**Kick-off: 60 mm AC servo motor with holding brake and encoder**

Our robot customers need a direct-drive motor for small axes. The axis must stay put when power fails. We plan 20,000 a year.

**Ratings:** 400 W at 3,000 rpm, 1.27 N m continuous, 3.82 N m peak, 5,000 rpm top speed. The drive gives 200 V, 2.8 A continuous and 8.5 A peak.

**Brake:** holds the rated torque unpowered; releases on 24 V, less 10%, with the motor hot.

**Feedback:** 13 bit, 5 V supply, RS-485.

**Shaft loads:** 245 N across, 18.5 mm from the mounting face, and 74 N along it either way. Bearings last 15,000 h at rated speed.

**Surroundings:** IP55, air at 40 °C, bolted to an aluminium plate of 250 x 250 x 6 mm.

**Interfaces:**
- Flange 60 mm square; pilot 50 h7, 3 mm high; four M5 screws on a 70 mm circle, driven from the motor's side.
- Shaft 14 h6, 30 mm long, with a 5 x 5 x 20 key.
- Two flying leads with M23 plugs: six-way for power and brake, 17-way for feedback.

**Room:** at most 185 mm behind the mounting face. Housing and cable outlets rise at most 45 mm above the shaft axis. Mass at most 2.5 kg.

**Our shop:** we are a small-motor maker. Our presses make one piece a stroke, and final assembly is by hand.

The designer's answer:

**What the loads ask**

1.27 N m at 314 rad/s is 399 W, so torque and power agree. I put the bearing centres 8.5 and 123.5 mm behind the face. The 245 N then acts 27 mm ahead of the front bearing, which carries 245 x 142 / 115 = 303 N; the rear one carries 58 N. The shaft is C45. Its worst section is the 14.6 mm relief behind the front bearing, where 6.3 N m of bending gives 21 MPa. At the 13.6 mm relief ahead of that bearing, 5.0 N m gives 20 MPa.

**Order along the shaft**

Front bracket, stator, brake, encoder: the brake sits behind the stator. Ahead of it, the brake would put 40 mm more housing between the winding, which makes most of the heat, and the mounting plate.

One bearing must float, because the aluminium housing outgrows the steel shaft by 115 x 11.5e-6 x 80 = 0.1 mm when hot. I fix the rear 6001 and let the front 6202 float against a 60 N wave washer. Fixed the other way round, that 0.1 mm would go into the encoder's mounting.

**A square body that leaves room for M5 heads**

The mounting screws come from behind, so the section is a cross: 60 mm over arms 39 mm wide, with recesses of 5.25 mm radius round the screw axes. An 8.5 mm head has 1 mm to the frame, and still clears the fillet at the flange. A round body would give the same access but no lobes for long screws.

Four tie screws clamp bracket, frame, centre plate and brake housing. They are M3: a 7 mm M4 head would leave about 0.1 mm of metal at the lobe's edge. The other edge of each arm takes a cover screw.

**Winding twelve teeth without a needle**

With a one-piece lamination, 1.3 mm would remain between tooth shoes, too little for a needle with 0.63 mm wire. I split the sheet into a star, closed at the bore by 0.35 mm bridges, and a yoke ring. Wound bobbins slide onto the teeth from outside, then the star goes into the warmed yoke. The bobbins clear the yoke by only 0.05 mm, so their leading ends are bevelled by 0.3 mm. The bridges leak some flux. Star and yoke need a die each, as our presses make one piece a stroke.

The stack is 150 sheets of 0.35 mm M270-35A, 52.5 mm long with a 30 mm bore. Rated torque asks for 1.27 / (2 x 37 cm³) = 17 kPa of shear at the bore, modest for NdFeB magnets. Each coil has 49 turns of 0.56 mm wire and 0.44 ohm, four in series per phase. The copper loses 3 x 2.8² x 1.76 = 41 W cold and about 58 W at 120 °C. Resin pots the winding into the frame and carries heat out.

I estimate 1.34 N m at 2.8 A and 3.84 N m at 8.5 A, before drag. At 5,000 rpm that means 1.34 x 524 / (1.73 x 2.8) = 145 V between lines, below the 200 V supply before the winding's own drop.

**Keeping the rotor smooth and whole**

Twelve slots and eight poles cog every 15°, so the sixteen magnets lie in two rows turned 7.5° against each other. A 0.2 mm glass wrap holds them. At 5,000 rpm it carries 40 N of hoop force on 10.6 mm², about 4 MPa. The air gap outside it is 0.4 mm. Brass rings at both ends are drilled for balance.

**A brake that fails safe**

A permanent-magnet brake has no play, but its coil must cancel the magnet neither too little nor too much. That is awkward when heat alone raises coil resistance by a third. I use springs.

Six springs of 24.7 N press the armature on a friction disc. Two faces at 18.2 mm mean radius with friction 0.4 hold 2 x 0.4 x 148 x 0.0182 = 2.15 N m. Rated torque is held down to a friction of 0.24.

The coil has 1,430 turns and takes 7 W. Hot, on 21.6 V, it draws 0.195 A: 279 ampere-turns. Lifting 148 N across the new 0.1 mm gap takes about 105, and about 230 once the gap has worn to 0.22 mm, before the iron's share. Ground spacers, a ground armature and a faced disc set the gap, so there is nothing to adjust.

**Feedback to half a count**

2,048 lines read in quadrature give 8,192 counts, or 0.044° each. Track eccentricity of 0.005 mm at 14.5 mm radius costs 0.02°. A disc set straight on the motor shaft would have to be centred inside the motor. I give the encoder its own two bearings, so its disc is centred on the bench. Its hub sits on a 1:10 taper, and a flat leaf spring lets the case follow the shaft without turning.

**Leads, earth and sealing**

The power lead enters under a cap on top. Phases and brake have separate plugs there, and earth goes to a screw on bare frame metal. The encoder lead enters through a gland on the rear cover. A crimped ferrule on each jacket takes a pull. Screws seat on steel sleeves, so each rubber gasket is squeezed by a fifth however hard they are tightened. A lip seal, sealant on three joints and an O-ring close the rest. Slotted spring pins bond the housings across the sealant.

**How the pieces are made**

At 20,000 a year dies pay for themselves.
- The frame is extruded 6063-T6: 0.6° of casting draft over its 74 mm would cost 0.8 mm a side.
- Bracket, centre plate, brake housing and cover are die-cast A380, with draft outside and turned seats.
- Brake plates are stamped and ground flat. Magnet body and brake hub are sintered.
- Bobbins, cap and gland are moulded in PBT-GF30.
- Shaft, rotor core and balance rings are turned.
- Bearings, magnets, wire, lip seal, O-ring, connectors and M23 plugs are bought.

**Building it by hand, and opening it again**

The rotor goes into the front bracket, with a thin sleeve on the shaft's end that takes the lip seal over the key seat unhurt. A jig holds the rotor while the stator is lowered over it. Magnets would then pull it sideways, so the centre plate's bore clears the shaft by only 0.3 mm, less than the air gap. Hub and brake follow, then the tie screws, rear bearing, encoder, cover and outlets.

For service, two screws open the cap; phases and brake then unplug, and a third screw frees the earth. Two more free the encoder lead from the cover, and then four open the cover, where the lead unplugs. The encoder hub has an M4 thread, where a screw pushes it off its taper.

**Check against the brief**

- Continuous torque: 1.30 N m estimated at the shaft against 1.27; to be tested.
- Peak torque: not met on paper. Seal and iron drag, about 11 W / 314 rad/s = 0.035 N m, takes the estimated 3.84 N m to 3.80, against 3.82. Stack and magnets must be lengthened, then tested.
- 5,000 rpm on 200 V: 145 V with hot magnets, and an estimated 155 V with cold ones; the winding's drop is to be added, and the speed tested.
- Holding: met, 2.15 N m at friction 0.4 against 1.27. Splines, key and guides leave about 1° of play in the held shaft. The buyer must say if the axis can bear that; if not, they need closer fits.
- Release hot at 21.6 V: to be tested, above all at the worn gap.
- Feedback: 13 bit met by the disc's 2,048 lines. The receiver board's electronics, for 5 V and RS-485, aren't in this program; they are to be designed and tested.
- Shaft loads: met. Trebled for the notch, 21 MPa of bending and 6 MPa of shear at peak torque make 70 MPa, against about 250 for C45 in reversed bending.
- Bearing life: the rear one is the shorter-lived. With 58 N across and 74 + 60 N along, it sees at most 0.56 x 58 + 2.3 x 134 = 340 N equivalent. (5,100 / 340)³ million turns is 18,700 h against 15,000, so fatigue life is met. Grease life near 100 °C is to be tested.
- Heat: I estimate 90 to 105 °C at the frame and 15 more in the winding, against 155 for class F; to be tested. Nitrile lasts to about 100 °C, so lip seal and gaskets must change to fluororubber. Such a frame burns a hand, so it carries a hot-surface sign on its side, and our mounting instructions must call for a vented guard wherever people can reach the motor. The guard will cost some cooling, so the heat test needs one fitted.
- IP55: to be tested.
- Length: met, 164 mm of 185. Height from the axis: met, 40.3 mm of 45 at the cap. The encoder lead's bend rises to 48.4 mm; whether there is room for it has to be asked.
- Mass: met, 2.2 kg of 2.5 with leads.
- Flange, shaft, key, screw access and plugs: met, with 60 mm square, pilot 49.99 x 3 mm, holes on 70 mm, key 5 x 5 x 20, six and 17 contacts. The shaft stands 30 mm out from the mounting face and is 14 h6 all the way, as its step to 15 mm lies behind the lip seal. Ahead of the seal, the step would leave at most the outer 27.6 mm at 14 h6.
- Presses: met; every stamped piece has its own die. Volume: 300 sheets a motor make 6 million strokes a year, whose press time is to be worked out.
- Assembly by hand: to be tested.
- Insulation of the phase cores: not met. They pass close to earthed metal under the cap. A chafed core could make the housing live if the earth fails. Before release each needs insulating tubing there. Its wall and its path have still to be worked out, as the 1.2 mm cores leave the jacket as little as 1.3 mm apart. The tubing is to be tried for room under the cap and then tested at high voltage against the frame.

The model doesn't have the tubing on the phase cores yet.

design.py (build123d, millimetres) builds the pieces and their assembly, and ends with product, the parts list, where each made piece names the folder of its shop programs. Its other words: bodies: what moves as one, the first standing still; joins: how the copies of a body hold; joints: a tree, each at 0 in the pose drawn; after: joints that move first; stops: copies that meet at the end of a range; springs: their two ends; cables: drawn only; order: each copy with the way it comes from, and how far; show: about six seconds of the product at work; stands: false if it is held, hung or bolted down; mounted: what a wall, door or bench holds; in_place: wound, tied or threaded where it sits; yearly: how many are made in a year; spec: the ratings, loads, sizes and flows of such a product; drives: what moves each axis; tools: tool points with their payload; tolerances: datums, sizes and fits that matter, by piece. Part 1 of 3:

FILE: design.py
"""AC servo motor, 60 mm frame, 400 W at 3000 rpm, with holding brake, optical encoder and two leads with M23 plugs."""

from functools import cache
from math import cos, radians, sin, tan

from build123d import *


# Stations run rearward from the mounting face. Pieces on the axis have z along it and y up; contours are (diameter, z).
SIDE = 60
HALF = SIDE / 2
ARM, ARM_EDGE_R, RECESS_R = 39, 2, 5.25  # the body's section is a cross, recessed behind the mounting holes
FRAME_AT, PLATE_AT, HOUSING_AT, COVER_AT, BACK_AT = 12, 86, 91, 130.5, 164
FRAME_L, PLATE_L, HOUSING_L, COVER_L = PLATE_AT - FRAME_AT, HOUSING_AT - PLATE_AT, COVER_AT - HOUSING_AT, BACK_AT - COVER_AT
CLEAR_D = 90  # a diameter outside every casting
STOCK = 0.5  # on die castings, where they are machined
DRAFT, FLANGE_DRAFT, CORE_DRAFT, CAST_R = 0.6, 1.3, 2, 0.6  # the sides of the castings lean
LEAD_IN = 0.5
SPIGOT_PLAY, PRESS, SHRINK_FIT = 0.03, 0.03, 0.09  # the hot frame grows 0.05 more than the stack
SEAT_K5, SHAFT_H6 = 0.005, 0.005  # bearing seats are over size, the shaft end is under size

# Threads: size: (pitch, tap drill, clearance hole)
THREAD = {2: (0.4, 1.6, 2.4), 2.5: (0.45, 2.05, 2.9), 3: (0.5, 2.5, 3.4), 4: (0.7, 3.3, 4.5)}
TAP_ROOM = 2  # drilled beyond the thread
TAPPING_D, TAPPING_L, TAPPING_PILOT, TAPPING_CLEAR = 2.2, 6.5, 1.9, 2.4

# Flange: IEC-style 60 mm servo face, pilot 50 h7, four holes for M5 on a 70 circle
FLANGE_T, FLANGE_R, FLANGE_BLEND = 6, 4, 0.8
PILOT_D, PILOT_H = 49.99, 3
MOUNT_CIRCLE, MOUNT_D = 70, 5.5

# Tie screws and cover screws share the corners like a pinwheel
LOBE_CIRCLE, LOBE_ANGLE = 60, 31
TIE_L, TIE_SHANK_D, TIE_THREAD_L, TIE_SINK_D, TIE_SINK_H, TIE_THREAD = 120, 2.7, 12, 5.8, 5, 7.5
SOCKET_HEADS = {2.5: (4.5, 2.5, 2, 1.4), 3: (5.5, 3, 2.5, 1.6)}  # ISO 4762: diameter, height, key, depth of the socket
COVER_SCREW_L, COVER_THREAD, NOTCH_AT, NOTCH_R = 35, 10, 156.5, 3.3
DOWEL_D, DOWEL_WALL, DOWEL_IN, DOWEL_HOLE, DOWEL_R, DOWEL_ANGLE, LONG_DOWEL_L = 2, 0.4, 4, 4.5, 31, 239, 12  # slotted spring pins
BRAKE_SCREW_L, PLATE_SCREW_L, CENTRE_SCREW_L, RETAINER_SCREW_L, LEAF_SCREW_L, EARTH_SCREW_L = 8, 14, 20, 6, 5, 5

# Bearings (bore, outside, width) and the lip seal
FRONT_BEARING, REAR_BEARING, ENCODER_BEARING, LIP_SEAL = (15, 35, 11), (12, 28, 8), (12, 21, 5), (14, 22, 3)
INNER_RING_SHARE, RING_GAP, BALL_PLAY = 0.32, 0.5, 0.03
FRONT_BEARING_AT, REAR_BEARING_AT, SEAL_STOP = 3, 119.5, 0.6
WAVE_ID, WAVE_OD, WAVE_T, WAVE_H, WAVE_SQUEEZE = 28, 34.5, 0.4, 1.5, 0.04
WAVE_AT = FRONT_BEARING_AT - WAVE_H
RETAINER_AT = REAR_BEARING_AT + REAR_BEARING[2]

# Front bracket, its face and inside
FRONT_REGISTER, FRONT_SPIGOT_H, SHAFT_HOLE_D = 54, 2, 18
FRONT_TOP = FRAME_AT + FRONT_SPIGOT_H
FRONT_BOSS_D, FRONT_POCKET_D, FRONT_POCKET_FLOOR = 40.5, 49.5, 2
FACE_POCKET_ID, FACE_POCKET_OD, FACE_POCKET_FLOOR, RIB_T = 29, 44, -1, 2.4

# Stator
STATOR_D, STATOR_BORE, STACK_AT = 55, 30, 20
SHEET_T, SHEETS, TEETH = 0.35, 150, 12  # a sheet with its varnish; the stack is built to length within one sheet, whatever their number
STACK_L = SHEET_T * SHEETS
STACK_MID, STACK_END = STACK_AT + STACK_L / 2, STACK_AT + STACK_L
BRIDGE, TOOTH_W, TOOTH_TIP, SHOE_W, SHOE_TOP, YOKE_FLAT, PUNCH_R, NOTCH_PLAY = 0.35, 4, 25.3, 6.6, 15.6, 24.8, 0.3, 0.05
YOKE_BORE, BOBBIN_W = 50.4, 10  # the yoke is round behind the slots, and the bobbin's outer flange follows it
BOBBIN_WALL, TUBE_WALL, BOBBIN_PLAY, STACK_PLAY, BOBBIN_DRAFT, BOBBIN_BEVEL, LINER_T, LINER_CUFF = 0.95, 1.2, 0.05, 0.35, 0.5, 0.3, 0.13, 1
BOBBIN_IN, BOBBIN_OUT, BOBBIN_END = SHOE_TOP + BOBBIN_PLAY, YOKE_FLAT - BOBBIN_PLAY, 31.5
TUBE_W, WINDOW_L = TOOTH_W + 2 * BOBBIN_PLAY, STACK_L + 2 * STACK_PLAY
TUBE_L = WINDOW_L + 2 * TUBE_WALL
SLOT_GAP = 0.05  # between a coil's paper and the middle of its slot
BLOCK_OUT, BLOCK_H, BLOCK_W, NIB_H, NIB_W = 26.4, 3.6, 8.4, 1.3, 2
PIN_D, PIN_L, PIN_IN, PIN_R, PIN_PITCH, PIN_NECK_D, PIN_NECK_AT, PIN_NECK_L = 0.8, 5.4, 2.4, 25.1, 5.2, 0.55, 0.6, 0.8
WIRE_D = 0.56
RING_BOARD_AT = STACK_MID + BOBBIN_END + NIB_H
RING_BOARD_T, RING_BOARD_OD, RING_BOARD_ID, PIN_PAD_HOLE, LEAD_PAD_HOLE, LEAD_PAD_R = 1.2, 53, 28.5, 1.1, 1.2, 17.3
BOARD_FACE = RING_BOARD_AT + RING_BOARD_T
POTTING_FRONT, POTTING_STEP, POTTING_COVER = 14.2, 78, 1  # the resin covers the ring board, its pins and its inner edge
FLOAT_D, FLOAT_ROOM = FRONT_BEARING[1] + 2, 0.7  # a recess in the resin leaves the front bearing free to float

# Phase connector on the ring board, entered through the frame's notch: sizes across, along the wires and thick
PHASE_X, PHASE_PITCH, PHASE_SOCKET_R, PHASE_SOCKET_SIZE, PHASE_PLUG_SIZE, PHASE_PLUG_OUT, PHASE_PLUG_Z = -1.5, 3, 19.2, (11.4, 7.4, 5), (9.8, 12.8, 3.2), 7.3, 2.8
PHASE_WAYS = [k * PHASE_PITCH for k in (-1, 0, 1)]
LEAD_PADS = [(PHASE_X + way, LEAD_PAD_R) for way in PHASE_WAYS]  # U, V, W
EARTH_AT, EARTH_X, EARTH_TURN, EARTH_HOLE_L = 78, 7.1, 25, 4.2  # the earth screw in the frame, under the cap

# Rotor
POLES, STAGGER = 8, 7.5
CORE_BORE, CORE_D, CORE_L = 16, 23, 53
CORE_AT = STACK_MID - CORE_L / 2
MAGNET_T, MAGNET_EDGE, MAGNET_ARC, WRAP_T = 2.9, 1.3, 43, 0.2
ROTOR_D = CORE_D + 2 * MAGNET_T
BALANCE_D, BALANCE_T = 28.5, 4
BALANCE_BORE = CORE_BORE - 0.02  # the rings share the core's seat, and are bored tighter because brass grows more than the shaft

# Shaft end: 14 h6 with a DIN 6885 key
SHAFT_D, SHAFT_OUT, SHAFT_STEP_AT = 14, 30, 2  # the step lies between lip seal and front bearing
KEY_W, KEY_L, KEY_SEAT, KEY_AT, KEY_P9 = 5, 20, 3, -18.5, 0.02
END_THREAD, END_THREAD_L = 4, 15
COLLAR_D, WAIST_D, HUB_BORE, RELIEF_W, RELIEF = 19, 15.6, 14, 1, 0.4
CLIP_T, CLIP_GROOVE_W, HUB_GROOVE_D, REAR_GROOVE_D = 1, 1.1, 13.4, 11.5  # snap ring SW 14 and DIN 471 12
TAPER_AT, TAPER_D, TAPER_L, TAPER, STUB_AT, TAPER_THREAD_L = 133.5, 9, 10, 0.1, RETAINER_AT + 3.5, 8

# Brake
BRAKE_D, BRAKE_CIRCLE, BRAKE_SCREW, BRAKE_THREAD, AIR_GAP = 52.2, 45, 2.5, 7, 0.1
PLATE_GRIND = 0.1  # ground off each face of both plates
FIXED_AT, FIXED_T, FIXED_D, FIXED_BORE = 93.5, 1.8, 52, 31
DISC_AT, DISC_T, DISC_D, LINING_ID, LINING_H, DISC_BOSS_D, DISC_BOSS_H = FIXED_AT + FIXED_T, 3.2, 39.2, 33.5, 0.4, 29.6, 2.5
ARMATURE_AT, ARMATURE_T, ARMATURE_D = DISC_AT + DISC_T, 2.8, 50.6
BODY_AT = ARMATURE_AT + ARMATURE_T + AIR_GAP
BODY_L, BODY_BORE, GROOVE_ID, GROOVE_OD, GROOVE_H, LEAD_SLOT_W = REAR_BEARING_AT - BODY_AT, 17, 26, 40, 14.5, 4
BODY_RELIEF_D, BODY_RELIEF_H = 19, 0.5  # clears the bearing's inner ring
SPOOL_WALL, SPOOL_RIM, COIL_FILM, COIL_LID = 0.9, 0.8, 0.25, 0.25
BRAKE_SCREW_ANGLE, SPRINGS, SPRING_CIRCLE = 30, 6, 46
SPRING_WIRE, SPRING_D, SPRING_COILS, SPRING_FREE, SPRING_FITTED, SPRING_POCKET_D = 0.7, 3.9, 13, 18, 13.7, 4.2
SPACER_D, SPACER_BORE, SPACER_L, GUIDE_PLAY = 4.5, 2.7, BODY_AT - DISC_AT, 0.15
HUB_AT, HUB_L, SPLINES, SPLINE_ROOT, SPLINE_TIP, SPLINE_W, SPLINE_PLAY = 90, 7.9, 6, 22, 25.6, 5, 0.05  # the hub ends short of the armature, also when the disc has worn
SPLINE_LEAD, SPLINE_DRAFT, PUNCH_LAND = 0.4, 0.05, 0.2  # hub and disc have a lead-in; a sintered chamfer ends in a flat
HUB_KEY_W, HUB_KEY_L, HUB_KEY_SEAT, HUB_KEYWAY_TO, SNAP_RING_W = 3, 6, 1.8, 8.4, 1.3

# Centre plate and brake housing, inside
PLATE_SPIGOT_H, PLATE_POCKET_D, WEB_AT, WEB_T, PAD_W, PAD_FROM, OUTLET_THREAD = 2, 50.5, 1, 2, 21, 18.5, 7.5
PLATE_HOLE_D = WAIST_D + 0.6  # closer than the air gap: it keeps the rotor off the stator until the rear bearing is in
REGISTER_L, HOUSING_BORE, HOUSING_CORE_DRAFT, BRAKE_CONE_H = 2.5, 54.2, 1, 3
END_WALL_T, REAR_POCKET_D, COVER_REGISTER, COVER_SPIGOT_H = 3.5, 50.6, 53, 3
RETAINER_T, RETAINER_BORE, RETAINER_D, RETAINER_CIRCLE, RETAINER_EAR_D = 1.5, 22, 33, 35, 7.5
POST_D, SPOT_FACE, SPOT_FACE_D, BEARING_PINCH = 6, 0.2, 4.8, 0.15  # the bearing stands proud of its boss, so that the retainer always clamps it
FRAME_NOTCH_W, FRAME_NOTCH_L, FRAME_NOTCH_R, HOUSING_NOTCH_W, HOUSING_NOTCH_L = 11, 5.5, 2, 5, 5.5

# Encoder cover
COVER_WALL, COVER_EDGE_R, COVER_BORE, COVER_CORE_DRAFT, COVER_REGISTER_L, COVER_PLAY = 2.5, 1.2, 52.5, 2.5, 3.5, 0.1
COVER_RIB_AT, COVER_RIB_W, COVER_RIB_FROM, GLAND_THREAD, GLAND_TAP_ROOM = 3.7, 5, 21.3, 5.3, 1.2  # ribs keep the gland's threads blind
COVER_WINDOW_L, COVER_WINDOW_W = 8.6, 6.6  # under the gland; the board plug passes it
O_RING_CORD, O_RING_SEAT_D, O_RING_SEAT_H = 1, 54.6, 1.4

# Encoder
LEAF_AT, LEAF_T, LEAF_OUTER_R, LEAF_INNER_R, LEAF_EAR_D, LEAF_THREAD = COVER_AT + COVER_SPIGOT_H, 0.3, 23.4, 16.5, 4.6, 5.7
LEAF_ID, LEAF_RING_D, LEAF_BEAM, LEAF_SPOKE, LEAF_TRIM = 15, 26, 0.8, 3, 5  # its slots trim the encoder by so many degrees each way
BASE_AT = LEAF_AT + LEAF_T
BASE_FOOT_H, BASE_WALL, BASE_D, BASE_FLAT, BASE_TOP_FLAT, BASE_LIP_D, BASE_POST_D, BASE_PLAY = 0.8, 1.6, 46, 20.5, 19.6, 17, 4.4, 0.04
ENCODER_BEARING_AT = BASE_AT + BASE_FOOT_H + BASE_WALL
ENCODER_STEP_AT = ENCODER_BEARING_AT + 2 * ENCODER_BEARING[2]
ENCODER_STEP_D, ENCODER_STEP_H, ENCODER_FLANGE_D, ENCODER_FLANGE_T = 14.4, 0.9, 18, 1.2
CODE_AT, CODE_T, CODE_D, TRACK_R = ENCODER_STEP_AT + ENCODER_STEP_H + ENCODER_FLANGE_T, 1, 34, 14.5
EMITTER_AT, EMITTER_T, EMITTER_W, EMITTER_FROM, EMITTER_TO = 141.3, 1, 22, 12.6, 22.4
LED_D, LED_H = 4, 4.6
EMITTER_HOLES = [(-7.5, -17), (7.5, -17)]
RECEIVER_AT, BOARD_T, RECEIVER_CIRCLE, RECEIVER_HOLE_D = 150.6, 1.6, 40, 9.5
NECK_D, NECK_END, NECK_FLATS, NECK_FLATS_L = 8.5, 156.5, 7, 3.5  # a spanner turns and holds the hub behind the board
HEADER_R, HEADER_PITCH, HEADER_PIN, HEADER_HOLE, HEADER_TAIL = 20.3, 2.54, 0.64, 1, 1.2
SOCKET_R, SOCKET_SIZE, PLUG_SIZE, PLUG_OUT, SOCKET_PITCH = 15.5, (9.5, 4.2, 4.25), (7.5, 5.7, 3), 2.5, 1.25  # JST GH, 5 ways

# Outlets: x along the motor from their screws, z up from their seats
CAP_W, GLAND_W, OUTLET_SCREW_Y, OUTLET_DRAFT, MOULD_R, GLAND_EDGE_R, BUSH_SQUEEZE = 23, 21, 7, 1, 0.4, 0.8, 0.25
SLEEVE_D, SLEEVE_BORE, SLEEVE_HOLE, SADDLE_L = 4, 3.2, 4.1, 2.5  # the screws seat on sleeves, and so squeeze each gasket by a fifth
CAP_AT, CAP_FRONT, CAP_REAR, CAP_SEAT, CAP_H, CAP_WALL = PLATE_AT + PLATE_L / 2, -16.5, 9.5, 2, 8.3, 1.3
CAP_STEP_X, CAP_STEP_H, RIDGE_W, RIDGE_X, CAP_CORNER_R = -3, 5, 8.2, 1, 1
TUNNEL_W, CAP_BOSS_D, CAP_SCREW_L = 6, 6.4, 14
FOOT_X, FOOT_Y, FOOT_D, GUSSET_R = 7.1, 9.1, 2.2, 2.8  # the cap's tail stands on the housing, so that the gasket can't lift its nose
POWER_D, POWER_Z, POWER_BUSH_D, POWER_NOSE = 7, 4.6, 9.2, 2
POWER_BUSH_L = POWER_NOSE + SADDLE_L
FERRULE_WALL, FERRULE_L, JACKET_OUT, STOP_T, STOP_W, STOP_ARCH = 0.7, 2.5, 0.6, 1.2, 10, 7.3  # a ferrule crimped on each jacket takes a pull on the lead
BRAKE_SOCKET_SIZE, BRAKE_PLUG_SIZE, BRAKE_PLUG_OUT, BRAKE_PITCH = (4.6, 6.5, 3.2), (3.2, 4, 1.8), 1.5, 1.25  # in-line connector of the brake
CLIP_X, CLIP_Y, CLIP_FROM, CLIP_TO, CHEEK_T, CHEEK_H = 0.5, -1.2, -1.2, 2.5, 0.9, 2  # it stands on edge between two cheeks of the gasket
GLAND_AT, GLAND_L, GLAND_SEAT, GLAND_H, GLAND_STEP_H, GLAND_RECESS_W, GLAND_CORNER_R, GLAND_SCREW_L = 137, 12.6, 1.5, 7.5, 3.5, 6.4, 2, 10
CAP_SQUEEZE, GLAND_SQUEEZE = CAP_SEAT / 8, GLAND_SEAT / 8  # on each face of the gasket
SIGNAL_D, SIGNAL_HOLE_D, CONE_D, CONE_TIP_D, CONE_H, FUNNEL_L, FUNNEL_SHIFT = 5, 5.3, 8.2, 7, 3, 8.4, -1
SPRING_WASHER_T, SPRING_WASHER_D, LUG_T = 0.7, 5.5, 0.7
LABEL_AT, LABEL_L, LABEL_W, LABEL_T, SIGN_W = 41.5, 20, 33, 0.1, 25

# Plugs: M23 x 1 couplers, z out of the mouth
PLUG_THREAD_D, PLUG_THREAD_L, PLUG_BORE, PLUG_SHELL_L, PLUG_SLEEVE_D, PLUG_SLEEVE_L, PLUG_KEY_L = 23, 10, 20, 16, 21.6, 30, 6
GRIP_D, GRIP_TAIL_D, GRIP_FLATS, GRIP_L, GRIP_SEAM_AT, GRIP_SEAM = 26, 25, 24, 52, 33.5, 0.4
POWER_MOUTH, POWER_HEADING, POWER_RISE, POWER_ROLL = (71, -117, 20.4), -39, 9.8, -50
SIGNAL_MOUTH, SIGNAL_HEADING, SIGNAL_ROLL = (-22, -79.5, GRIP_D / 2), -80, -52


def polar(radius, angle):
    return radius * cos(radians(angle)), radius * sin(radians(angle))


def around(circle, count, start=0):
    return [polar(circle / 2, start + k * 360 / count) for k in range(count)]


TIE_HOLES = around(LOBE_CIRCLE, 4, LOBE_ANGLE)
COVER_HOLES = around(LOBE_CIRCLE, 4, 90 - LOBE_ANGLE)
MOUNT_HOLES = around(MOUNT_CIRCLE, 4, 45)
DOWEL = polar(DOWEL_R, DOWEL_ANGLE)
BRAKE_HOLES = around(BRAKE_CIRCLE, 3, BRAKE_SCREW_ANGLE)
SPRING_POCKETS = around(SPRING_CIRCLE, SPRINGS)
RETAINER_HOLES = around(RETAINER_CIRCLE, 3, 90)
LEAF_OUTER_HOLES = around(2 * LEAF_OUTER_R, 2)
LEAF_INNER_HOLES = around(2 * LEAF_INNER_R, 2, 90)
RECEIVER_HOLES = around(RECEIVER_CIRCLE, 4, 45)
HEADER_HOLES = [(side * HEADER_PITCH / 2, -HEADER_R) for side in (-1, 1)]
OUTLET_SCREWS = [(0, -OUTLET_SCREW_Y), (0, OUTLET_SCREW_Y)]
TAIL_FEET = [(FOOT_X, -FOOT_Y), (FOOT_X, FOOT_Y)]
TOOTH_ANGLES = [k * 360 / TEETH for k in range(TEETH)]
PIN_SPOTS = [tuple(Vector(PIN_R, side * PIN_PITCH / 2).rotate(Axis.Z, angle))[:2] for angle in TOOTH_ANGLES for side in (-1, 1)]
UP = (Align.CENTER, Align.CENTER, Align.MIN)


def half_section(contour):
    """The face that a closed contour bounds on one side of the axis."""
    with BuildSketch(Plane.XZ) as section:
        Polygon(*[(d / 2, z) for d, z in contour], align=None)
    return section.sketch


def beyond(contour, z):
    """What a lathe takes away between an open contour and the height z."""
    return half_section([*contour, (contour[-1][0], z), (contour[0][0], z)])


def sleeve(bore, outside, length, chamfer=0.0):
    """Contour of a ring, with a lead-in at both ends of its bore."""
    inside = [(bore + 2 * chamfer, length), (bore, length - chamfer), (bore, chamfer), (bore + 2 * chamfer, 0)] if chamfer else [(bore, length), (bore, 0)]
    return [(outside, 0), (outside, length), *inside]


def annulus(bore, outside, z=0.0):
    with BuildSketch(Plane.XY.offset(z)) as ring:
        Circle(outside / 2)
        if bore:
            Circle(bore / 2, mode=Mode.SUBTRACT)
    return ring.sketch


def oblong(front, rear, width, radius, z=0.0):
    with BuildSketch(Plane.XY.offset(z)) as outline:
        with Locations(((front + rear) / 2, 0)):
            RectangleRounded(rear - front, width, radius)
    return outline.sketch


def drafted(sketch, amount, angle, end_radius=0.0):
    """A sketch extruded with draft: it narrows as it leaves its plane, and its far end may be rounded."""
    with BuildPart() as prisms:
        for face in sketch.faces():
            way = face.normal_at() * amount
            with BuildPart() as prism:
                extrude(face, amount)
                draft([side for side in prism.faces() if abs(side.normal_at().dot(way)) < 0.01], Plane(face.center(), z_dir=way), angle)
                if end_radius:
                    fillet(prism.faces().sort_by(Axis((0, 0, 0), way))[-1].edges(), end_radius)
    return prisms.part


def body_outline(z=0.0):
    with BuildSketch(Plane.XY.offset(z)) as outline:
        Rectangle(SIDE, ARM)
        Rectangle(ARM, SIDE)
        corners = outline.vertices().group_by(SortBy.DISTANCE)
        fillet(corners[0], RECESS_R)
        fillet(outline.vertices().group_by(SortBy.DISTANCE)[-1], ARM_EDGE_R)
    return outline.sketch


def ribbed_pockets(bore, outside, z, angle):
    with BuildSketch(Plane.XY.offset(z)) as pockets:
        Circle(outside / 2)
        Circle(bore / 2, mode=Mode.SUBTRACT)
        for turn in (angle, angle + 90):
            Rectangle(SIDE, RIB_T, rotation=turn, mode=Mode.SUBTRACT)
        fillet(pockets.vertices(), 1.2)
    return pockets.sketch


def cast_spigot(casting, d, z, height):
    """A round boss with stock on it, and a fillet at its root."""
    add(drafted(annulus(0, d + 2 * STOCK, z), height, CORE_DRAFT))
    fillet([edge for edge in casting.edges().filter_by(GeomType.CIRCLE) if abs(edge.radius - d / 2 - STOCK) + abs(edge.arc_center.Z - z) < 0.001], CAST_R)


def tapped(size, depth, room=TAP_ROOM):
    """A blind tapped hole at each of the current locations."""
    Hole(size / 2, depth)
    Hole(THREAD[size][1] / 2, depth + room)


def on_top(x, z):
    """A place on the top face of a housing piece, looking up."""
    return Plane((x, HALF, z), z_dir=(0, 1, 0)).location


# ---------------------------------------------------------------- housing

FRONT_FACE = [(PILOT_D - 2 * LEAD_IN, -PILOT_H), (PILOT_D, LEAD_IN - PILOT_H), (PILOT_D, 0), (CLEAR_D, 0)]
SEAL_BORE = [(LIP_SEAL[1] + 2 * LEAD_IN, -PILOT_H), (LIP_SEAL[1], LEAD_IN - PILOT_H), (LIP_SEAL[1], SEAL_STOP), (SHAFT_HOLE_D - 1, SEAL_STOP)]
FRONT_BORE = [(FRONT_BEARING[1] + 2 * LEAD_IN, FRONT_TOP), (FRONT_BEARING[1], FRONT_TOP - LEAD_IN), (FRONT_BEARING[1], WAVE_AT), (SHAFT_HOLE_D, WAVE_AT), (SHAFT_HOLE_D, -1)]
FRONT_SPIGOT = [(FRONT_REGISTER - SPIGOT_PLAY - 2 * LEAD_IN, FRONT_TOP), (FRONT_REGISTER - SPIGOT_PLAY, FRONT_TOP - LEAD_IN), (FRONT_REGISTER - SPIGOT_PLAY, FRAME_AT), (CLEAR_D, FRAME_AT)]


@cache
def front_bracket_casting():
    with BuildPart() as casting:
        extrude(annulus(0, CLEAR_D, -STOCK), FLANGE_T + STOCK)
        add(drafted(body_outline(-STOCK), FRAME_AT + 2 * STOCK, FLANGE_DRAFT))
        fillet(casting.faces().filter_by(Axis.Z).sort_by(Axis.Z)[1].inner_wires()[0].edges(), FLANGE_BLEND)
        add(drafted(oblong(-HALF, HALF, SIDE, FLANGE_R, -STOCK), FRAME_AT + 2 * STOCK, FLANGE_DRAFT), mode=Mode.INTERSECT)
        cast_spigot(casting, PILOT_D, -STOCK, -PILOT_H)
        cast_spigot(casting, FRONT_REGISTER, FRAME_AT + STOCK, FRONT_SPIGOT_H)
        top = FRONT_TOP + STOCK
        add(drafted(ribbed_pockets(FRONT_BOSS_D, FRONT_POCKET_D, top, 0), FRONT_POCKET_FLOOR - top, CORE_DRAFT, CAST_R), mode=Mode.SUBTRACT)
        add(drafted(ribbed_pockets(FACE_POCKET_ID, FACE_POCKET_OD, -PILOT_H - STOCK, 45), FACE_POCKET_FLOOR + PILOT_H + STOCK, 3 * CORE_DRAFT, CAST_R), mode=Mode.SUBTRACT)
        for bore, start, end in ((FRONT_BEARING[1], top, WAVE_AT + STOCK), (LIP_SEAL[1], -PILOT_H - STOCK, SEAL_STOP - STOCK)):
            add(drafted(annulus(0, bore - STOCK, start), end - start, CORE_DRAFT, CAST_R), mode=Mode.SUBTRACT)
        add(drafted(annulus(0, SHAFT_HOLE_D - STOCK, WAVE_AT + STOCK), SEAL_STOP - WAVE_AT - 2 * STOCK, CORE_DRAFT), mode=Mode.SUBTRACT)
    return casting.part


def make_front_bracket():
    with BuildPart() as bracket:
        add(front_bracket_casting())
        revolve(beyond([(0, -1), *FRONT_BORE[::-1], *FRONT_SPIGOT], FRONT_TOP + 2), Axis.Z, mode=Mode.SUBTRACT)
        revolve(beyond([*SEAL_BORE[::-1], *FRONT_FACE], -PILOT_H - 2), Axis.Z, mode=Mode.SUBTRACT)
        with Locations(*MOUNT_HOLES):
            Hole(MOUNT_D / 2)
        with Locations(*[(*spot, FRAME_AT) for spot in TIE_HOLES]):
            tapped(3, TIE_THREAD)
        with Locations((*DOWEL, FRAME_AT)):
            Hole(DOWEL_D / 2, DOWEL_HOLE)
    return bracket.part


STACK_STOP = STACK_AT - FRAME_AT
FRAME_BORE = [(STATOR_D + 2 * 0.3, FRAME_L), (STATOR_D, FRAME_L - 0.3), (STATOR_D, STACK_STOP), (FRONT_REGISTER, STACK_STOP), (FRONT_REGISTER, LEAD_IN), (FRONT_REGISTER + 2 * LEAD_IN, 0)]


def make_frame():
    with BuildPart() as frame:
        extrude(body_outline(), FRAME_L)
        revolve(half_section([(0, FRAME_L), *FRAME_BORE, (0, 0)]), Axis.Z, mode=Mode.SUBTRACT)
        with Locations(*TIE_HOLES):
            Hole(THREAD[3][2] / 2)
        with Locations((*DOWEL, 0), (*DOWEL, FRAME_L)):
            Hole(DOWEL_D / 2, DOWEL_HOLE)
        with BuildSketch(Plane(on_top(PHASE_X, FRAME_L).position, x_dir=(1, 0, 0), z_dir=(0, 1, 0))):
            RectangleRounded(FRAME_NOTCH_W, 2 * FRAME_NOTCH_L, FRAME_NOTCH_R)  # way for the phase plug
        extrude(amount=-5, mode=Mode.SUBTRACT)
        with Locations(on_top(EARTH_X, EARTH_AT - FRAME_AT)):
            Hole(3 / 2, EARTH_HOLE_L)
    return frame.part


def plate_spigot(face, way):
    d, tip = STATOR_D - SPIGOT_PLAY, face + way * PLATE_SPIGOT_H
    return [(PLATE_POCKET_D - 2, tip), (d - 2 * LEAD_IN, tip), (d, tip - way * LEAD_IN), (d, face), (CLEAR_D, face)]


PLATE_FRONT, PLATE_REAR = plate_spigot(0, -1), plate_spigot(PLATE_L, 1)
PLATE_BORE = [(PLATE_HOLE_D + 2 * LEAD_IN, WEB_AT), (PLATE_HOLE_D, WEB_AT + LEAD_IN), (PLATE_HOLE_D, WEB_AT + WEB_T + 1)]


@cache
def centre_plate_casting():
    with BuildPart() as casting:
        add(drafted(body_outline(-STOCK), PLATE_L + 2 * STOCK, DRAFT))
        for face, way, web in ((-STOCK, -1, WEB_AT), (PLATE_L + STOCK, 1, WEB_AT + WEB_T)):
            cast_spigot(casting, STATOR_D, face, way * PLATE_SPIGOT_H)
            tip, pad = face + way * PLATE_SPIGOT_H, face - way * STOCK
            with BuildPart(mode=Mode.SUBTRACT):
                add(drafted(annulus(0, PLATE_POCKET_D, tip), web - tip, 2 * CORE_DRAFT, CAST_R))
                with Locations((0, PAD_FROM + 5)):  # a pad for the screws of the cap
                    add(drafted(oblong(-PAD_W / 2, PAD_W / 2, 10, 2, web), pad - web, 2 * CORE_DRAFT), mode=Mode.SUBTRACT)
        add(drafted(annulus(0, PLATE_HOLE_D - STOCK, WEB_AT + WEB_T), -WEB_T, 3 * CORE_DRAFT), mode=Mode.SUBTRACT)
        with Locations((PHASE_X, HALF - 2)):  # way for the phase plug
            add(drafted(oblong(-FRAME_NOTCH_W / 2, FRAME_NOTCH_W / 2, 10, 0.5, -STOCK), -PLATE_SPIGOT_H - 1, -2 * CORE_DRAFT), mode=Mode.SUBTRACT)
    return casting.part


def make_centre_plate():
    with BuildPart() as plate:
        add(centre_plate_casting())
        revolve(beyond(PLATE_FRONT, -PLATE_SPIGOT_H - 2), Axis.Z, mode=Mode.SUBTRACT)
        revolve(beyond(PLATE_REAR, PLATE_L + PLATE_SPIGOT_H + 2), Axis.Z, mode=Mode.SUBTRACT)
        revolve(half_section([(0, WEB_AT), *PLATE_BORE, (0, PLATE_BORE[-1][1])]), Axis.Z, mode=Mode.SUBTRACT)
        with Locations(*TIE_HOLES):
            Hole(THREAD[3][2] / 2)
        with Locations(DOWEL):
            Hole(DOWEL_D / 2)
        with Locations(*[on_top(y, PLATE_L / 2) for _, y in OUTLET_SCREWS]):
            tapped(3, OUTLET_THREAD)
    return plate.part


BRAKE_SEAT, BOSS_TOP, SPIGOT_TOP = REAR_BEARING_AT - HOUSING_AT, RETAINER_AT - BEARING_PINCH - HOUSING_AT, HOUSING_L + COVER_SPIGOT_H
END_WALL = BRAKE_SEAT + END_WALL_T
HOUSING_REGISTER = [(STATOR_D + 2 * 0.3, 0), (STATOR_D, 0.3), (STATOR_D, REGISTER_L), (HOUSING_BORE - 2, REGISTER_L)]
HOUSING_SEATS = [(BRAKE_D, BRAKE_SEAT - BRAKE_CONE_H), (BRAKE_D, BRAKE_SEAT), (REAR_BEARING[1], BRAKE_SEAT), (REAR_BEARING[1], BOSS_TOP - LEAD_IN), (REAR_BEARING[1] + 2 * LEAD_IN, BOSS_TOP)]
HOUSING_SPIGOT = [(REAR_POCKET_D - 12, SPIGOT_TOP), (COVER_REGISTER - SPIGOT_PLAY - 2 * LEAD_IN, SPIGOT_TOP), (COVER_REGISTER - SPIGOT_PLAY, SPIGOT_TOP - LEAD_IN),
                  (COVER_REGISTER - SPIGOT_PLAY, HOUSING_L), (CLEAR_D, HOUSING_L)]


def retainer_outline(z=0.0):
    with BuildSketch(Plane.XY.offset(z)) as outline:
        Circle(RETAINER_D / 2)
        with Locations(*RETAINER_HOLES):
            Circle(RETAINER_EAR_D / 2)
        fillet(outline.vertices(), 2)
    return outline.sketch


def brake_wire_notch():
    """Under the cap"""
    with BuildSketch(Plane.XY.offset(-STOCK)) as notch:
        with Locations((0, HALF - 2)):
            Rectangle(HOUSING_NOTCH_W, 8)
    return drafted(notch.sketch, HOUSING_NOTCH_L + STOCK, 2 * CORE_DRAFT)


@cache
def brake_housing_casting():
    with BuildPart() as casting:
        add(drafted(body_outline(-STOCK), HOUSING_L + 2 * STOCK, DRAFT))
        cast_spigot(casting, COVER_REGISTER, HOUSING_L + STOCK, COVER_SPIGOT_H)
        cone = BRAKE_SEAT - BRAKE_CONE_H  # leads the magnet body into its seat
        bore = [(HOUSING_BORE, -STOCK), (HOUSING_BORE - 2 * (cone + STOCK) * tan(radians(HOUSING_CORE_DRAFT)), cone), (BRAKE_D - STOCK, BRAKE_SEAT - STOCK)]
        revolve(half_section([(0, -STOCK), *bore, (0, BRAKE_SEAT - STOCK)]), Axis.Z, mode=Mode.SUBTRACT)
        add(brake_wire_notch(), mode=Mode.SUBTRACT)
        with BuildSketch(Plane.XY.offset(SPIGOT_TOP + STOCK), mode=Mode.PRIVATE) as pocket:
            Circle(REAR_POCKET_D / 2)
            with Locations(*LEAF_OUTER_HOLES):
                Circle(POST_D / 2 - STOCK, mode=Mode.SUBTRACT)
            fillet(pocket.vertices(), 1.5)
        add(drafted(pocket.sketch, END_WALL - SPIGOT_TOP - STOCK, 1.5), mode=Mode.SUBTRACT)
        add(drafted(retainer_outline(END_WALL), BOSS_TOP + STOCK - END_WALL, CORE_DRAFT))
        add(drafted(annulus(0, REAR_BEARING[1] - STOCK, BOSS_TOP + STOCK), BRAKE_SEAT - 2 * STOCK - BOSS_TOP, CORE_DRAFT), mode=Mode.SUBTRACT)
    return casting.part


def make_brake_housing():
    with BuildPart() as housing:
        add(brake_housing_casting())
        revolve(beyond([(CLEAR_D, 0), *HOUSING_REGISTER], -2), Axis.Z, mode=Mode.SUBTRACT)
        revolve(half_section([(0, HOUSING_SEATS[0][1]), *HOUSING_SEATS, (0, BOSS_TOP)]), Axis.Z, mode=Mode.SUBTRACT)
        revolve(beyond(HOUSING_SPIGOT, SPIGOT_TOP + 2), Axis.Z, mode=Mode.SUBTRACT)
        extrude(retainer_outline(BOSS_TOP), 2 * STOCK, mode=Mode.SUBTRACT)
        with Locations(*TIE_HOLES):
            Hole(THREAD[3][2] / 2)
        with Locations(*[(*spot, HOUSING_L) for spot in TIE_HOLES]):
            Hole(TIE_SINK_D / 2, TIE_SINK_H)
        with Locations(*[(*spot, HOUSING_L) for spot in COVER_HOLES]):
            tapped(3, COVER_THREAD)
        with Locations(*[(*spot, END_WALL) for spot in BRAKE_HOLES]):
            Hole(THREAD[BRAKE_SCREW][2] / 2, END_WALL_T)
            Hole(SPOT_FACE_D / 2, SPOT_FACE)
        with Locations(*[(*spot, BOSS_TOP) for spot in RETAINER_HOLES]):
            Hole(2.5 / 2, REAR_BEARING[2])
        with Locations(*[(*spot, SPIGOT_TOP) for spot in LEAF_OUTER_HOLES]):
            tapped(2, LEAF_THREAD)
        with Locations(DOWEL):
            Hole(DOWEL_D / 2, DOWEL_HOLE)
    return housing.part


COVER_SEATS = [(O_RING_SEAT_D + 2 * 0.3, 0), (O_RING_SEAT_D, 0.3), (O_RING_SEAT_D, O_RING_SEAT_H), (COVER_REGISTER + COVER_PLAY, O_RING_SEAT_H), (COVER_REGISTER + COVER_PLAY, COVER_REGISTER_L), (COVER_BORE - 2, COVER_REGISTER_L)]
GLAND_Z, NOTCH_Z = GLAND_AT - COVER_AT, NOTCH_AT - COVER_AT


@cache
def encoder_cover_casting():
    with BuildPart() as casting:
        add(drafted(body_outline(-STOCK), COVER_L + STOCK, DRAFT))
        fillet(casting.edges().group_by(Axis.Z)[-1], COVER_EDGE_R)
        x, y = COVER_HOLES[0]
        notch = drafted(oblong(x - NOTCH_R, HALF, HALF / 2, NOTCH_R, NOTCH_Z), COVER_L - NOTCH_Z + 1, -CORE_DRAFT)
        with PolarLocations(0, 4):
            with Locations((0, y - NOTCH_R + HALF / 4)):
                add(notch, mode=Mode.SUBTRACT)
        with BuildPart(mode=Mode.SUBTRACT) as room:
            add(drafted(annulus(0, COVER_BORE, -STOCK), COVER_L - COVER_WALL + STOCK, COVER_CORE_DRAFT))
            fillet(room.edges().group_by(Axis.Z)[-1], 1.5)
            rib = drafted(oblong(-COVER_RIB_W / 2, COVER_RIB_W / 2, 10, 2.2, COVER_RIB_AT), COVER_L - COVER_RIB_AT, -OUTLET_DRAFT)
            with Locations(*[(x, COVER_RIB_FROM + 5) for _, x in OUTLET_SCREWS]):
                add(rib, mode=Mode.SUBTRACT)
    return casting.part


def make_encoder_cover():
    with BuildPart() as cover:
        add(encoder_cover_casting())
        revolve(beyond([(CLEAR_D, 0), *COVER_SEATS], -2), Axis.Z, mode=Mode.SUBTRACT)
        with Locations(*COVER_HOLES):
            Hole(THREAD[3][2] / 2)
        with BuildSketch(Plane(on_top(0, GLAND_Z).position, x_dir=(1, 0, 0), z_dir=(0, 1, 0))):
            SlotOverall(COVER_WINDOW_L, COVER_WINDOW_W)
        extrude(amount=-5, mode=Mode.SUBTRACT)
        with Locations(*[on_top(y, GLAND_Z) for _, y in OUTLET_SCREWS]):
            tapped(3, GLAND_THREAD, GLAND_TAP_ROOM)
    return cover.part


def make_bearing_retainer():
    with BuildPart() as retainer:
        extrude(retainer_outline(), RETAINER_T)
        Hole(RETAINER_BORE / 2)
        with Locations(*RETAINER_HOLES):
            Hole(THREAD[2.5][2] / 2)
    return retainer.part


def make_label():
    with BuildPart() as label:
        with BuildSketch():
            RectangleRounded(LABEL_L, LABEL_W, 0.5)
        extrude(amount=LABEL_T)
    return label.part


def make_warning_sign():
    """A triangle that warns of the hot frame."""
    with BuildPart() as sign:
        with BuildSketch() as outline:
            RegularPolygon(SIGN_W / 3 ** 0.5, 3, rotation=90)
            fillet(outline.vertices(), 1)
        extrude(amount=LABEL_T)
    return sign.part


# ---------------------------------------------------------------- stator

def star_outline():
    with BuildSketch() as sheet:
        Circle(STATOR_BORE / 2 + BRIDGE)
        side = [(STATOR_BORE / 2 - 0.1, SHOE_W / 2), (SHOE_TOP, TOOTH_W / 2), (TOOTH_TIP, TOOTH_W / 2)]
        with PolarLocations(0, TEETH):
            Polygon(*[(x, -y) for x, y in side], *side[::-1], align=None)
        fillet([v for v in sheet.vertices() if Vector(v).length > YOKE_FLAT], PUNCH_R)
        Circle(STATOR_BORE / 2, mode=Mode.SUBTRACT)
    return sheet.sketch


def make_star_lamination():
    with BuildPart() as star:
        extrude(star_outline(), SHEET_T)
    return star.part


def yoke_opening(play=0.0):
    """Round, with a flat at each tooth."""
    with BuildSketch() as opening:
        RegularPolygon(YOKE_FLAT - play, TEETH, major_radius=False, rotation=180 / TEETH)
        Circle(YOKE_BORE / 2 - play, mode=Mode.INTERSECT)
    return opening.sketch


def make_yoke_lamination():
    """It grips the teeth by their tips only, and is warmed to go over them."""
    with BuildPart() as yoke:
        with BuildSketch():
            Circle((STATOR_D + SHRINK_FIT) / 2)
            add(yoke_opening(), mode=Mode.SUBTRACT)
            with PolarLocations(TOOTH_TIP - PRESS / 2 - 1, TEETH):
                RectangleRounded(2, TOOTH_W + NOTCH_PLAY, PUNCH_R, mode=Mode.SUBTRACT)
        extrude(amount=SHEET_T)
    return yoke.part


def slot_room(x, inset=0.0):
    """The width that a wrapped coil may take at the distance x from the axis, or that is left inside a wrap as thick as inset."""
    return 2 * (x * tan(radians(180 / TEETH)) - SLOT_GAP - inset / cos(radians(180 / TEETH)))


WINDING_IN, WINDING_OUT = BOBBIN_IN + BOBBIN_WALL, BOBBIN_OUT - BOBBIN_WALL
BOBBIN_PINS = [(PIN_R, side * PIN_PITCH / 2, BOBBIN_END) for side in (-1, 1)]


@cache
def bobbin_body():
    """x runs out along the tooth from the motor's axis, z along the stack from its middle."""
    with BuildPart() as body:
        with BuildSketch(Plane.XZ, mode=Mode.PRIVATE) as side:
            Polygon((BOBBIN_IN, -BOBBIN_END), (WINDING_IN, -BOBBIN_END), (WINDING_IN, -TUBE_L / 2), (WINDING_OUT, -TUBE_L / 2), (WINDING_OUT, -BOBBIN_END),
                    (BOBBIN_OUT - BOBBIN_BEVEL, -BOBBIN_END), (BOBBIN_OUT, 4 * BOBBIN_BEVEL - BOBBIN_END), (BOBBIN_OUT, BOBBIN_END), (WINDING_OUT, BOBBIN_END),
                    (WINDING_OUT, TUBE_L / 2), (WINDING_IN, TUBE_L / 2), (WINDING_IN, BOBBIN_END), (BOBBIN_IN, BOBBIN_END), align=None)
        add(drafted(side.sketch, BOBBIN_W / 2, BOBBIN_DRAFT))
        with BuildSketch(Plane.XY.offset(-BOBBIN_END)):
            with Locations((BOBBIN_IN, -slot_room(BOBBIN_IN) / 2)):
                Rectangle(2 * BOBBIN_WALL, SIDE, align=(Align.MIN, Align.MAX))
            add(annulus(YOKE_BORE - 2 * BOBBIN_PLAY, SIDE))
        extrude(amount=2 * BOBBIN_END, mode=Mode.SUBTRACT)
        with BuildSketch(Plane.XZ, mode=Mode.PRIVATE) as block:
            with Locations((WINDING_OUT, BOBBIN_END)):
                Rectangle(BLOCK_OUT - WINDING_OUT, BLOCK_H, align=(Align.MIN, Align.MAX))
        add(drafted(block.sketch, BLOCK_W / 2, BOBBIN_DRAFT))  # holds the pins
        with BuildSketch(Plane.XZ.offset(TUBE_W / 2), mode=Mode.PRIVATE) as room:
            with Locations(((WINDING_IN + WINDING_OUT) / 2, 0)):
                Rectangle(WINDING_OUT - WINDING_IN + TUBE_W * tan(radians(BOBBIN_DRAFT)), 2 * TUBE_L)
        add(drafted(room.sketch, slot_room(WINDING_OUT) / 2, -BOBBIN_DRAFT), mode=Mode.SUBTRACT)
        mirror(about=Plane.XZ)
        with Locations((PIN_R, 0, BOBBIN_END - 0.1)):
            Box(NIB_W, NIB_W, NIB_H + 0.1, align=UP)  # carries the ring board
    return body.part


def tooth_window():
    with BuildSketch(Plane.YZ.offset(BOBBIN_OUT)) as window:
        Rectangle(TUBE_W, WINDOW_L)
    return drafted(window.sketch, BOBBIN_IN - BOBBIN_OUT, -BOBBIN_DRAFT)


def make_coil_pin():
    """Its neck anchors it in the bobbin, which is moulded round it."""
    with BuildPart() as pin:
        Cylinder(PIN_D / 2, PIN_L, align=UP)
        extrude(annulus(PIN_NECK_D, 2 * PIN_D, PIN_NECK_AT), PIN_NECK_L, mode=Mode.SUBTRACT)
    return pin.part


def wrap_outline(inset=0.0):
    """Both sides of a coil in section, with their paper or inside it."""
    with BuildSketch() as outline:
        side = [(x, slot_room(x, inset) / 2) for x in (WINDING_IN + inset, WINDING_OUT - inset)]
        Polygon(*[(x, -y) for x, y in side], *side[::-1], align=None)
    return outline.sketch


@cache
def make_liner():
    """Paper round the bobbin's tube. Its flaps run up both flanges and fold over the wound coil, so that each side is shut in against tooth, yoke and the next phase."""
    with BuildPart() as liner:
        extrude(wrap_outline(), TUBE_L / 2 + LINER_CUFF, both=True)
        extrude(wrap_outline(LINER_T), TUBE_L, both=True, mode=Mode.SUBTRACT)
        with Locations(((WINDING_IN + WINDING_OUT) / 2, 0, 0)):
            Box(WINDING_OUT - WINDING_IN, TUBE_W + 2 * LINER_T, TUBE_L + 2 * LINER_T)
            Box(SIDE, TUBE_W, TUBE_L, mode=Mode.SUBTRACT)
    return liner.part


def make_bobbin():
    with BuildPart() as bobbin:
        add(bobbin_body())
        add(tooth_window(), mode=Mode.SUBTRACT)
        with Locations(*[(x, y, z - PIN_IN) for x, y, z in BOBBIN_PINS]):
            add(make_coil_pin(), mode=Mode.SUBTRACT)
    return bobbin.part


@cache
def make_coil():
    """49 turns of wire 0.63 over its enamel, in six layers that have room for 52; each end is wrapped round a pin."""
    inside_w, inside_l, outer = TUBE_W + 2 * LINER_T, TUBE_L + 2 * LINER_T, WINDING_OUT - LINER_T
    with BuildPart() as coil:
        for x in (WINDING_IN + LINER_T, outer):
            build = (slot_room(x, LINER_T) - inside_w) / 2
            with BuildSketch(Plane.YZ.offset(x)):
                RectangleRounded(inside_w + 2 * build, inside_l + 2 * build, build)
        loft(ruled=True)
        with Locations((WINDING_IN, 0, 0)):
            Box(SIDE, SIDE, 2 * BOBBIN_END - 0.2, mode=Mode.INTERSECT)
            Box(SIDE, inside_w, inside_l, mode=Mode.SUBTRACT)
        for x, y, z in BOBBIN_PINS:
            with Locations((outer - WIRE_D, y, z - 2)):
                Box(WIRE_D, WIRE_D, 2 + 1.5 * WIRE_D, align=UP)
            with Locations(((outer - WIRE_D + x) / 2, y, z + WIRE_D / 2)):
                Box(x - outer + WIRE_D, WIRE_D, WIRE_D, align=UP)
            with Locations((x, y, z + 0.1)):
                Cylinder(PIN_D / 2 + WIRE_D, 2 * WIRE_D, align=UP)
                Cylinder(PIN_D / 2, 2 * WIRE_D, align=UP, mode=Mode.SUBTRACT)
    return coil.part


# The stator is potted in its frame, in one pour under vacuum round a mandrel; the resin is drawn as two heads and twelve slots
def potting(contour, *cast_in):
    """Resin round the winding heads, inside a contour of diameters and stations."""
    with BuildPart() as resin:
        revolve(half_section([(d, station - STACK_MID) for d, station in contour]), Axis.Z)
        for piece in (bobbin_body(), make_coil(), make_liner()):
            with PolarLocations(0, TEETH):
                add(piece, mode=Mode.SUBTRACT)
        for piece in cast_in:
            add(piece, mode=Mode.SUBTRACT)
    return resin.part.solids().sort_by(SortBy.VOLUME)[-1]


def make_front_potting():
    floor = COLLAR_AT + FLOAT_ROOM
    recess = [(STATOR_BORE, floor + LEAD_IN), (STATOR_BORE + 2 * LEAD_IN, floor), (FLOAT_D, floor), (FLOAT_D + 2 * LEAD_IN, POTTING_FRONT)]
    return potting([*recess, (FRONT_REGISTER, POTTING_FRONT), (FRONT_REGISTER, STACK_AT), (STATOR_BORE, STACK_AT)])

def make_rear_potting():
    end, bore = BOARD_FACE + POTTING_COVER, RING_BOARD_ID - 2 * POTTING_COVER
    with BuildPart() as cast_in:
        extrude(annulus(RING_BOARD_ID, RING_BOARD_OD, RING_BOARD_AT - STACK_MID), RING_BOARD_T)
        with Locations(*[(*spot, BOBBIN_END) for spot in PIN_SPOTS]):
            Cylinder(PIN_D / 2, PIN_L - PIN_IN, align=UP)
        with Locations((PHASE_X, PHASE_SOCKET_R, BOARD_FACE - STACK_MID)):
            Box(*PHASE_SOCKET_SIZE, align=UP)
        with Locations(on_top(EARTH_X, EARTH_AT - STACK_MID)):  # a pin keeps the earth thread free
            Cylinder(3 / 2, 2 * EARTH_HOLE_L)
    return potting([(STATOR_BORE, STACK_END), (STATOR_D, STACK_END), (STATOR_D, end), (bore, end), (bore, POTTING_STEP), (STATOR_BORE, POTTING_STEP)], cast_in.part)


def make_slot_potting():
    """What iron, bobbins and paper leave of one slot; more resin soaks in between the turns."""
    with BuildPart() as resin:
        with BuildSketch(mode=Mode.PRIVATE) as flange:
            add(yoke_opening(BOBBIN_PLAY))
            with Locations((WINDING_OUT, 0)):
                Rectangle(HALF, BOBBIN_W, align=(Align.MIN, Align.CENTER), mode=Mode.INTERSECT)
            Rectangle(SIDE, TUBE_W, mode=Mode.SUBTRACT)
        with BuildSketch() as slot:
            add(yoke_opening())
            Circle(STATOR_BORE / 2, mode=Mode.SUBTRACT)
            add(star_outline(), mode=Mode.SUBTRACT)
            wound = [(BOBBIN_IN, TUBE_W), (BOBBIN_IN, slot_room(BOBBIN_IN)), (WINDING_IN, slot_room(BOBBIN_IN)), (WINDING_IN, slot_room(WINDING_IN)),
                     (WINDING_OUT, slot_room(WINDING_OUT)), (WINDING_OUT, TUBE_W)]
            Polygon(*[(x, width / 2) for x, width in wound[::-1]], align=None, mode=Mode.SUBTRACT)
            Polygon(*[(x, -width / 2) for x, width in wound], align=None, rotation=360 / TEETH, mode=Mode.SUBTRACT)
            with PolarLocations(0, TEETH):
                add(flange.sketch, mode=Mode.SUBTRACT)
            Polygon((0, 0), (HALF, 0), polar(HALF, 360 / TEETH), align=None, mode=Mode.INTERSECT)
        extrude(amount=STACK_L)
    return resin.part


def make_ring_board():
    with BuildPart() as board:
        extrude(annulus(RING_BOARD_ID, RING_BOARD_OD), RING_BOARD_T)
        with Locations(*PIN_SPOTS):
            Hole(PIN_PAD_HOLE / 2)
        with Locations(*LEAD_PADS):
            Hole(LEAD_PAD_HOLE / 2)
    return board.part


# ---------------------------------------------------------------- rotor

COLLAR_AT, CORE_SEAT_AT, CORE_SEAT_END = FRONT_BEARING_AT + FRONT_BEARING[2], CORE_AT - BALANCE_T, CORE_AT + CORE_L + BALANCE_T
HUB_END, SHAFT_END, TAPER_TIP_D = HUB_AT + HUB_L, TAPER_AT + TAPER_L, TAPER_D - TAPER * TAPER_L
# Ground seats, each from a relief to beyond its lead-in: (diameter, from, to)
SHAFT_SEATS = [(SHAFT_D - SHAFT_H6, -SHAFT_OUT, SHAFT_STEP_AT - RELIEF_W), (FRONT_BEARING[0] + SEAT_K5, SHAFT_STEP_AT, COLLAR_AT - RELIEF_W),
               (CORE_BORE + PRESS, CORE_SEAT_AT + RELIEF_W, CORE_SEAT_END + 1), (HUB_BORE - SPIGOT_PLAY, HUB_AT + RELIEF_W, HUB_END), (REAR_BEARING[0] + SEAT_K5, REAR_BEARING_AT + RELIEF_W, RETAINER_AT)]
# Reliefs and circlip grooves: (diameter, from, width)
SHAFT_GROOVES = [(SHAFT_D - RELIEF, SHAFT_STEP_AT - RELIEF_W, RELIEF_W), (FRONT_BEARING[0] - RELIEF, COLLAR_AT - RELIEF_W, RELIEF_W), (CORE_BORE - RELIEF, CORE_SEAT_AT, RELIEF_W),
                 (HUB_BORE - RELIEF, HUB_AT, RELIEF_W), (HUB_GROOVE_D, HUB_END, CLIP_GROOVE_W), (REAR_BEARING[0] - RELIEF, REAR_BEARING_AT, RELIEF_W), (REAR_GROOVE_D, RETAINER_AT, CLIP_GROOVE_W),
                 (TAPER_D - RELIEF, STUB_AT, RELIEF_W)]


def shaft_contour(stock=0.0):
    """From the drive end to the taper; stock lies on the diameter of each ground seat and of the taper."""
    out, front, core, hub, rear = (d + stock for d, _, _ in SHAFT_SEATS)
    past_hub, past_rear = HUB_BORE - 0.1, REAR_BEARING[0] - 0.1
    return [(out - 2 * LEAD_IN, -SHAFT_OUT), (out, LEAD_IN - SHAFT_OUT), (out, SHAFT_STEP_AT - RELIEF_W / 2), (front, SHAFT_STEP_AT + 0.8), (front, COLLAR_AT),
            (COLLAR_D, COLLAR_AT), (COLLAR_D, CORE_SEAT_AT), (core, CORE_SEAT_AT), (core, CORE_SEAT_END), (WAIST_D, CORE_SEAT_END + 1), (WAIST_D, HUB_AT),
            (hub, HUB_AT), (hub, HUB_END + 0.3), (past_hub, HUB_END + 0.8), (past_hub, REAR_BEARING_AT - 0.2), (past_hub - RELIEF, REAR_BEARING_AT), (rear, REAR_BEARING_AT),
            (rear, RETAINER_AT + 0.3), (past_rear, RETAINER_AT + 0.8), (past_rear, STUB_AT - LEAD_IN), (past_rear - 2 * LEAD_IN, STUB_AT), (TAPER_D + stock, STUB_AT), (TAPER_D + stock, TAPER_AT),
            (TAPER_TIP_D + TAPER * 0.3 + stock, SHAFT_END - 0.3), (TAPER_TIP_D - 0.6 + stock, SHAFT_END)]


# Key seats on the underside: (width, length, station of the middle, floor from the axis)
KEY_SEATS = [(KEY_W, KEY_L, KEY_AT, SHAFT_D / 2 - KEY_SEAT), (HUB_KEY_W, HUB_KEY_L, HUB_AT + HUB_L / 2, HUB_BORE / 2 - HUB_KEY_SEAT)]


def key_plane(middle, floor):
    return Plane((0, -floor, middle), x_dir=(0, 0, 1), z_dir=(0, -1, 0))


def make_shaft():
    with BuildPart() as shaft:
        revolve(half_section([(0, -SHAFT_OUT), *shaft_contour(), (0, SHAFT_END)]), Axis.Z)
        for d, start, width in SHAFT_GROOVES:
            extrude(annulus(d, 2 * COLLAR_D, start), width, mode=Mode.SUBTRACT)
        for width, length, middle, floor in KEY_SEATS:
            with BuildSketch(key_plane(middle, floor)):
                SlotOverall(length, width - KEY_P9)
            extrude(amount=width, mode=Mode.SUBTRACT)
        with Locations((0, 0, -SHAFT_OUT)):
            tapped(END_THREAD, END_THREAD_L)
        with Locations((0, 0, SHAFT_END)):
            tapped(3, TAPER_THREAD_L)
    return shaft.part


def make_key(width, length):
    with BuildPart() as key:
        with BuildSketch():
            SlotOverall(length, width)
        extrude(amount=width)
    return key.part


def ring(bore, outside, length, chamfer=0.0):
    with BuildPart() as piece:
        revolve(half_section(sleeve(bore, outside, length, chamfer)), Axis.Z)
    return piece.part


def make_rotor_core():
    return ring(CORE_BORE, CORE_D, CORE_L, LEAD_IN)


def make_balance_ring():
    return ring(BALANCE_BORE, BALANCE_D, BALANCE_T, 0.3)


MAGNET_ANGLES = [k * 360 / POLES + row * STAGGER for row in (0, 1) for k in range(POLES)]
MAGNET_PLACES = [Pos(0, 0, k // POLES * CORE_L / 2) * Rot(0, 0, angle) for k, angle in enumerate(MAGNET_ANGLES)]


def make_magnet():
    with BuildPart() as magnet:
        with BuildSketch():
            with BuildLine():
                inner = ThreePointArc(*[polar(CORE_D / 2, a * MAGNET_ARC / 2) for a in (-1, 0, 1)])
                outer = ThreePointArc(polar(CORE_D / 2 + MAGNET_EDGE, -MAGNET_ARC / 2), (ROTOR_D / 2, 0), polar(CORE_D / 2 + MAGNET_EDGE, MAGNET_ARC / 2))
                Line(inner @ 0, outer @ 0)
                Line(inner @ 1, outer @ 1)
            make_face()
        extrude(amount=CORE_L / 2, dir=(0, 0, 1))
    return magnet.part


def make_magnet_wrap():
    """Glass tape, whose resin fills the valleys between the magnets."""
    with BuildPart() as wrap:
        extrude(annulus(CORE_D + 2 * MAGNET_EDGE + 0.4, ROTOR_D + 2 * WRAP_T), CORE_L)
        with Locations(*MAGNET_PLACES):
            add(make_magnet(), mode=Mode.SUBTRACT)
    return wrap.part


def inner_ring_d(bearing):
    return bearing[0] + INNER_RING_SHARE * (bearing[1] - bearing[0])


def ball_track(bearing, play=0.0):
    """The row of balls, as one ring that lies in the inner raceway"""
    ball = (bearing[1] - bearing[0]) / 4
    with BuildPart() as track:
        with Locations((0, 0, bearing[2] / 2)):
            Torus(inner_ring_d(bearing) / 2 + 0.35 * ball, ball / 2 + play)
    return track.part


def make_inner_ring(bearing):
    with BuildPart() as inner:
        add(ring(bearing[0], inner_ring_d(bearing), bearing[2], 0.3))
        add(ball_track(bearing, BALL_PLAY), mode=Mode.SUBTRACT)
    return inner.part


def make_outer_ring(bearing):
    with BuildPart() as outer:
        extrude(annulus(inner_ring_d(bearing) + RING_GAP, bearing[1]), bearing[2])
        chamfer(outer.edges().filter_by(GeomType.CIRCLE).group_by(SortBy.RADIUS)[-1], 0.3)
        add(ball_track(bearing))
    return outer.part


def make_lip_seal():
    """Its closed back lies at z = 0, on the shoulder; the lip looks out of the motor."""
    bore, outside, width = LIP_SEAL
    with BuildPart() as seal:
        revolve(half_section([(outside + 0.08, 0), (outside + 0.08, width), (outside - 2.4, width), (outside - 2.4, 1), (bore + 3, 1), (bore + 1.6, width - 0.4),
                              (bore - 0.08, width - 0.4), (bore - 0.08, width - 1), (bore + 1.6, 0)]), Axis.Z)
    return seal.part
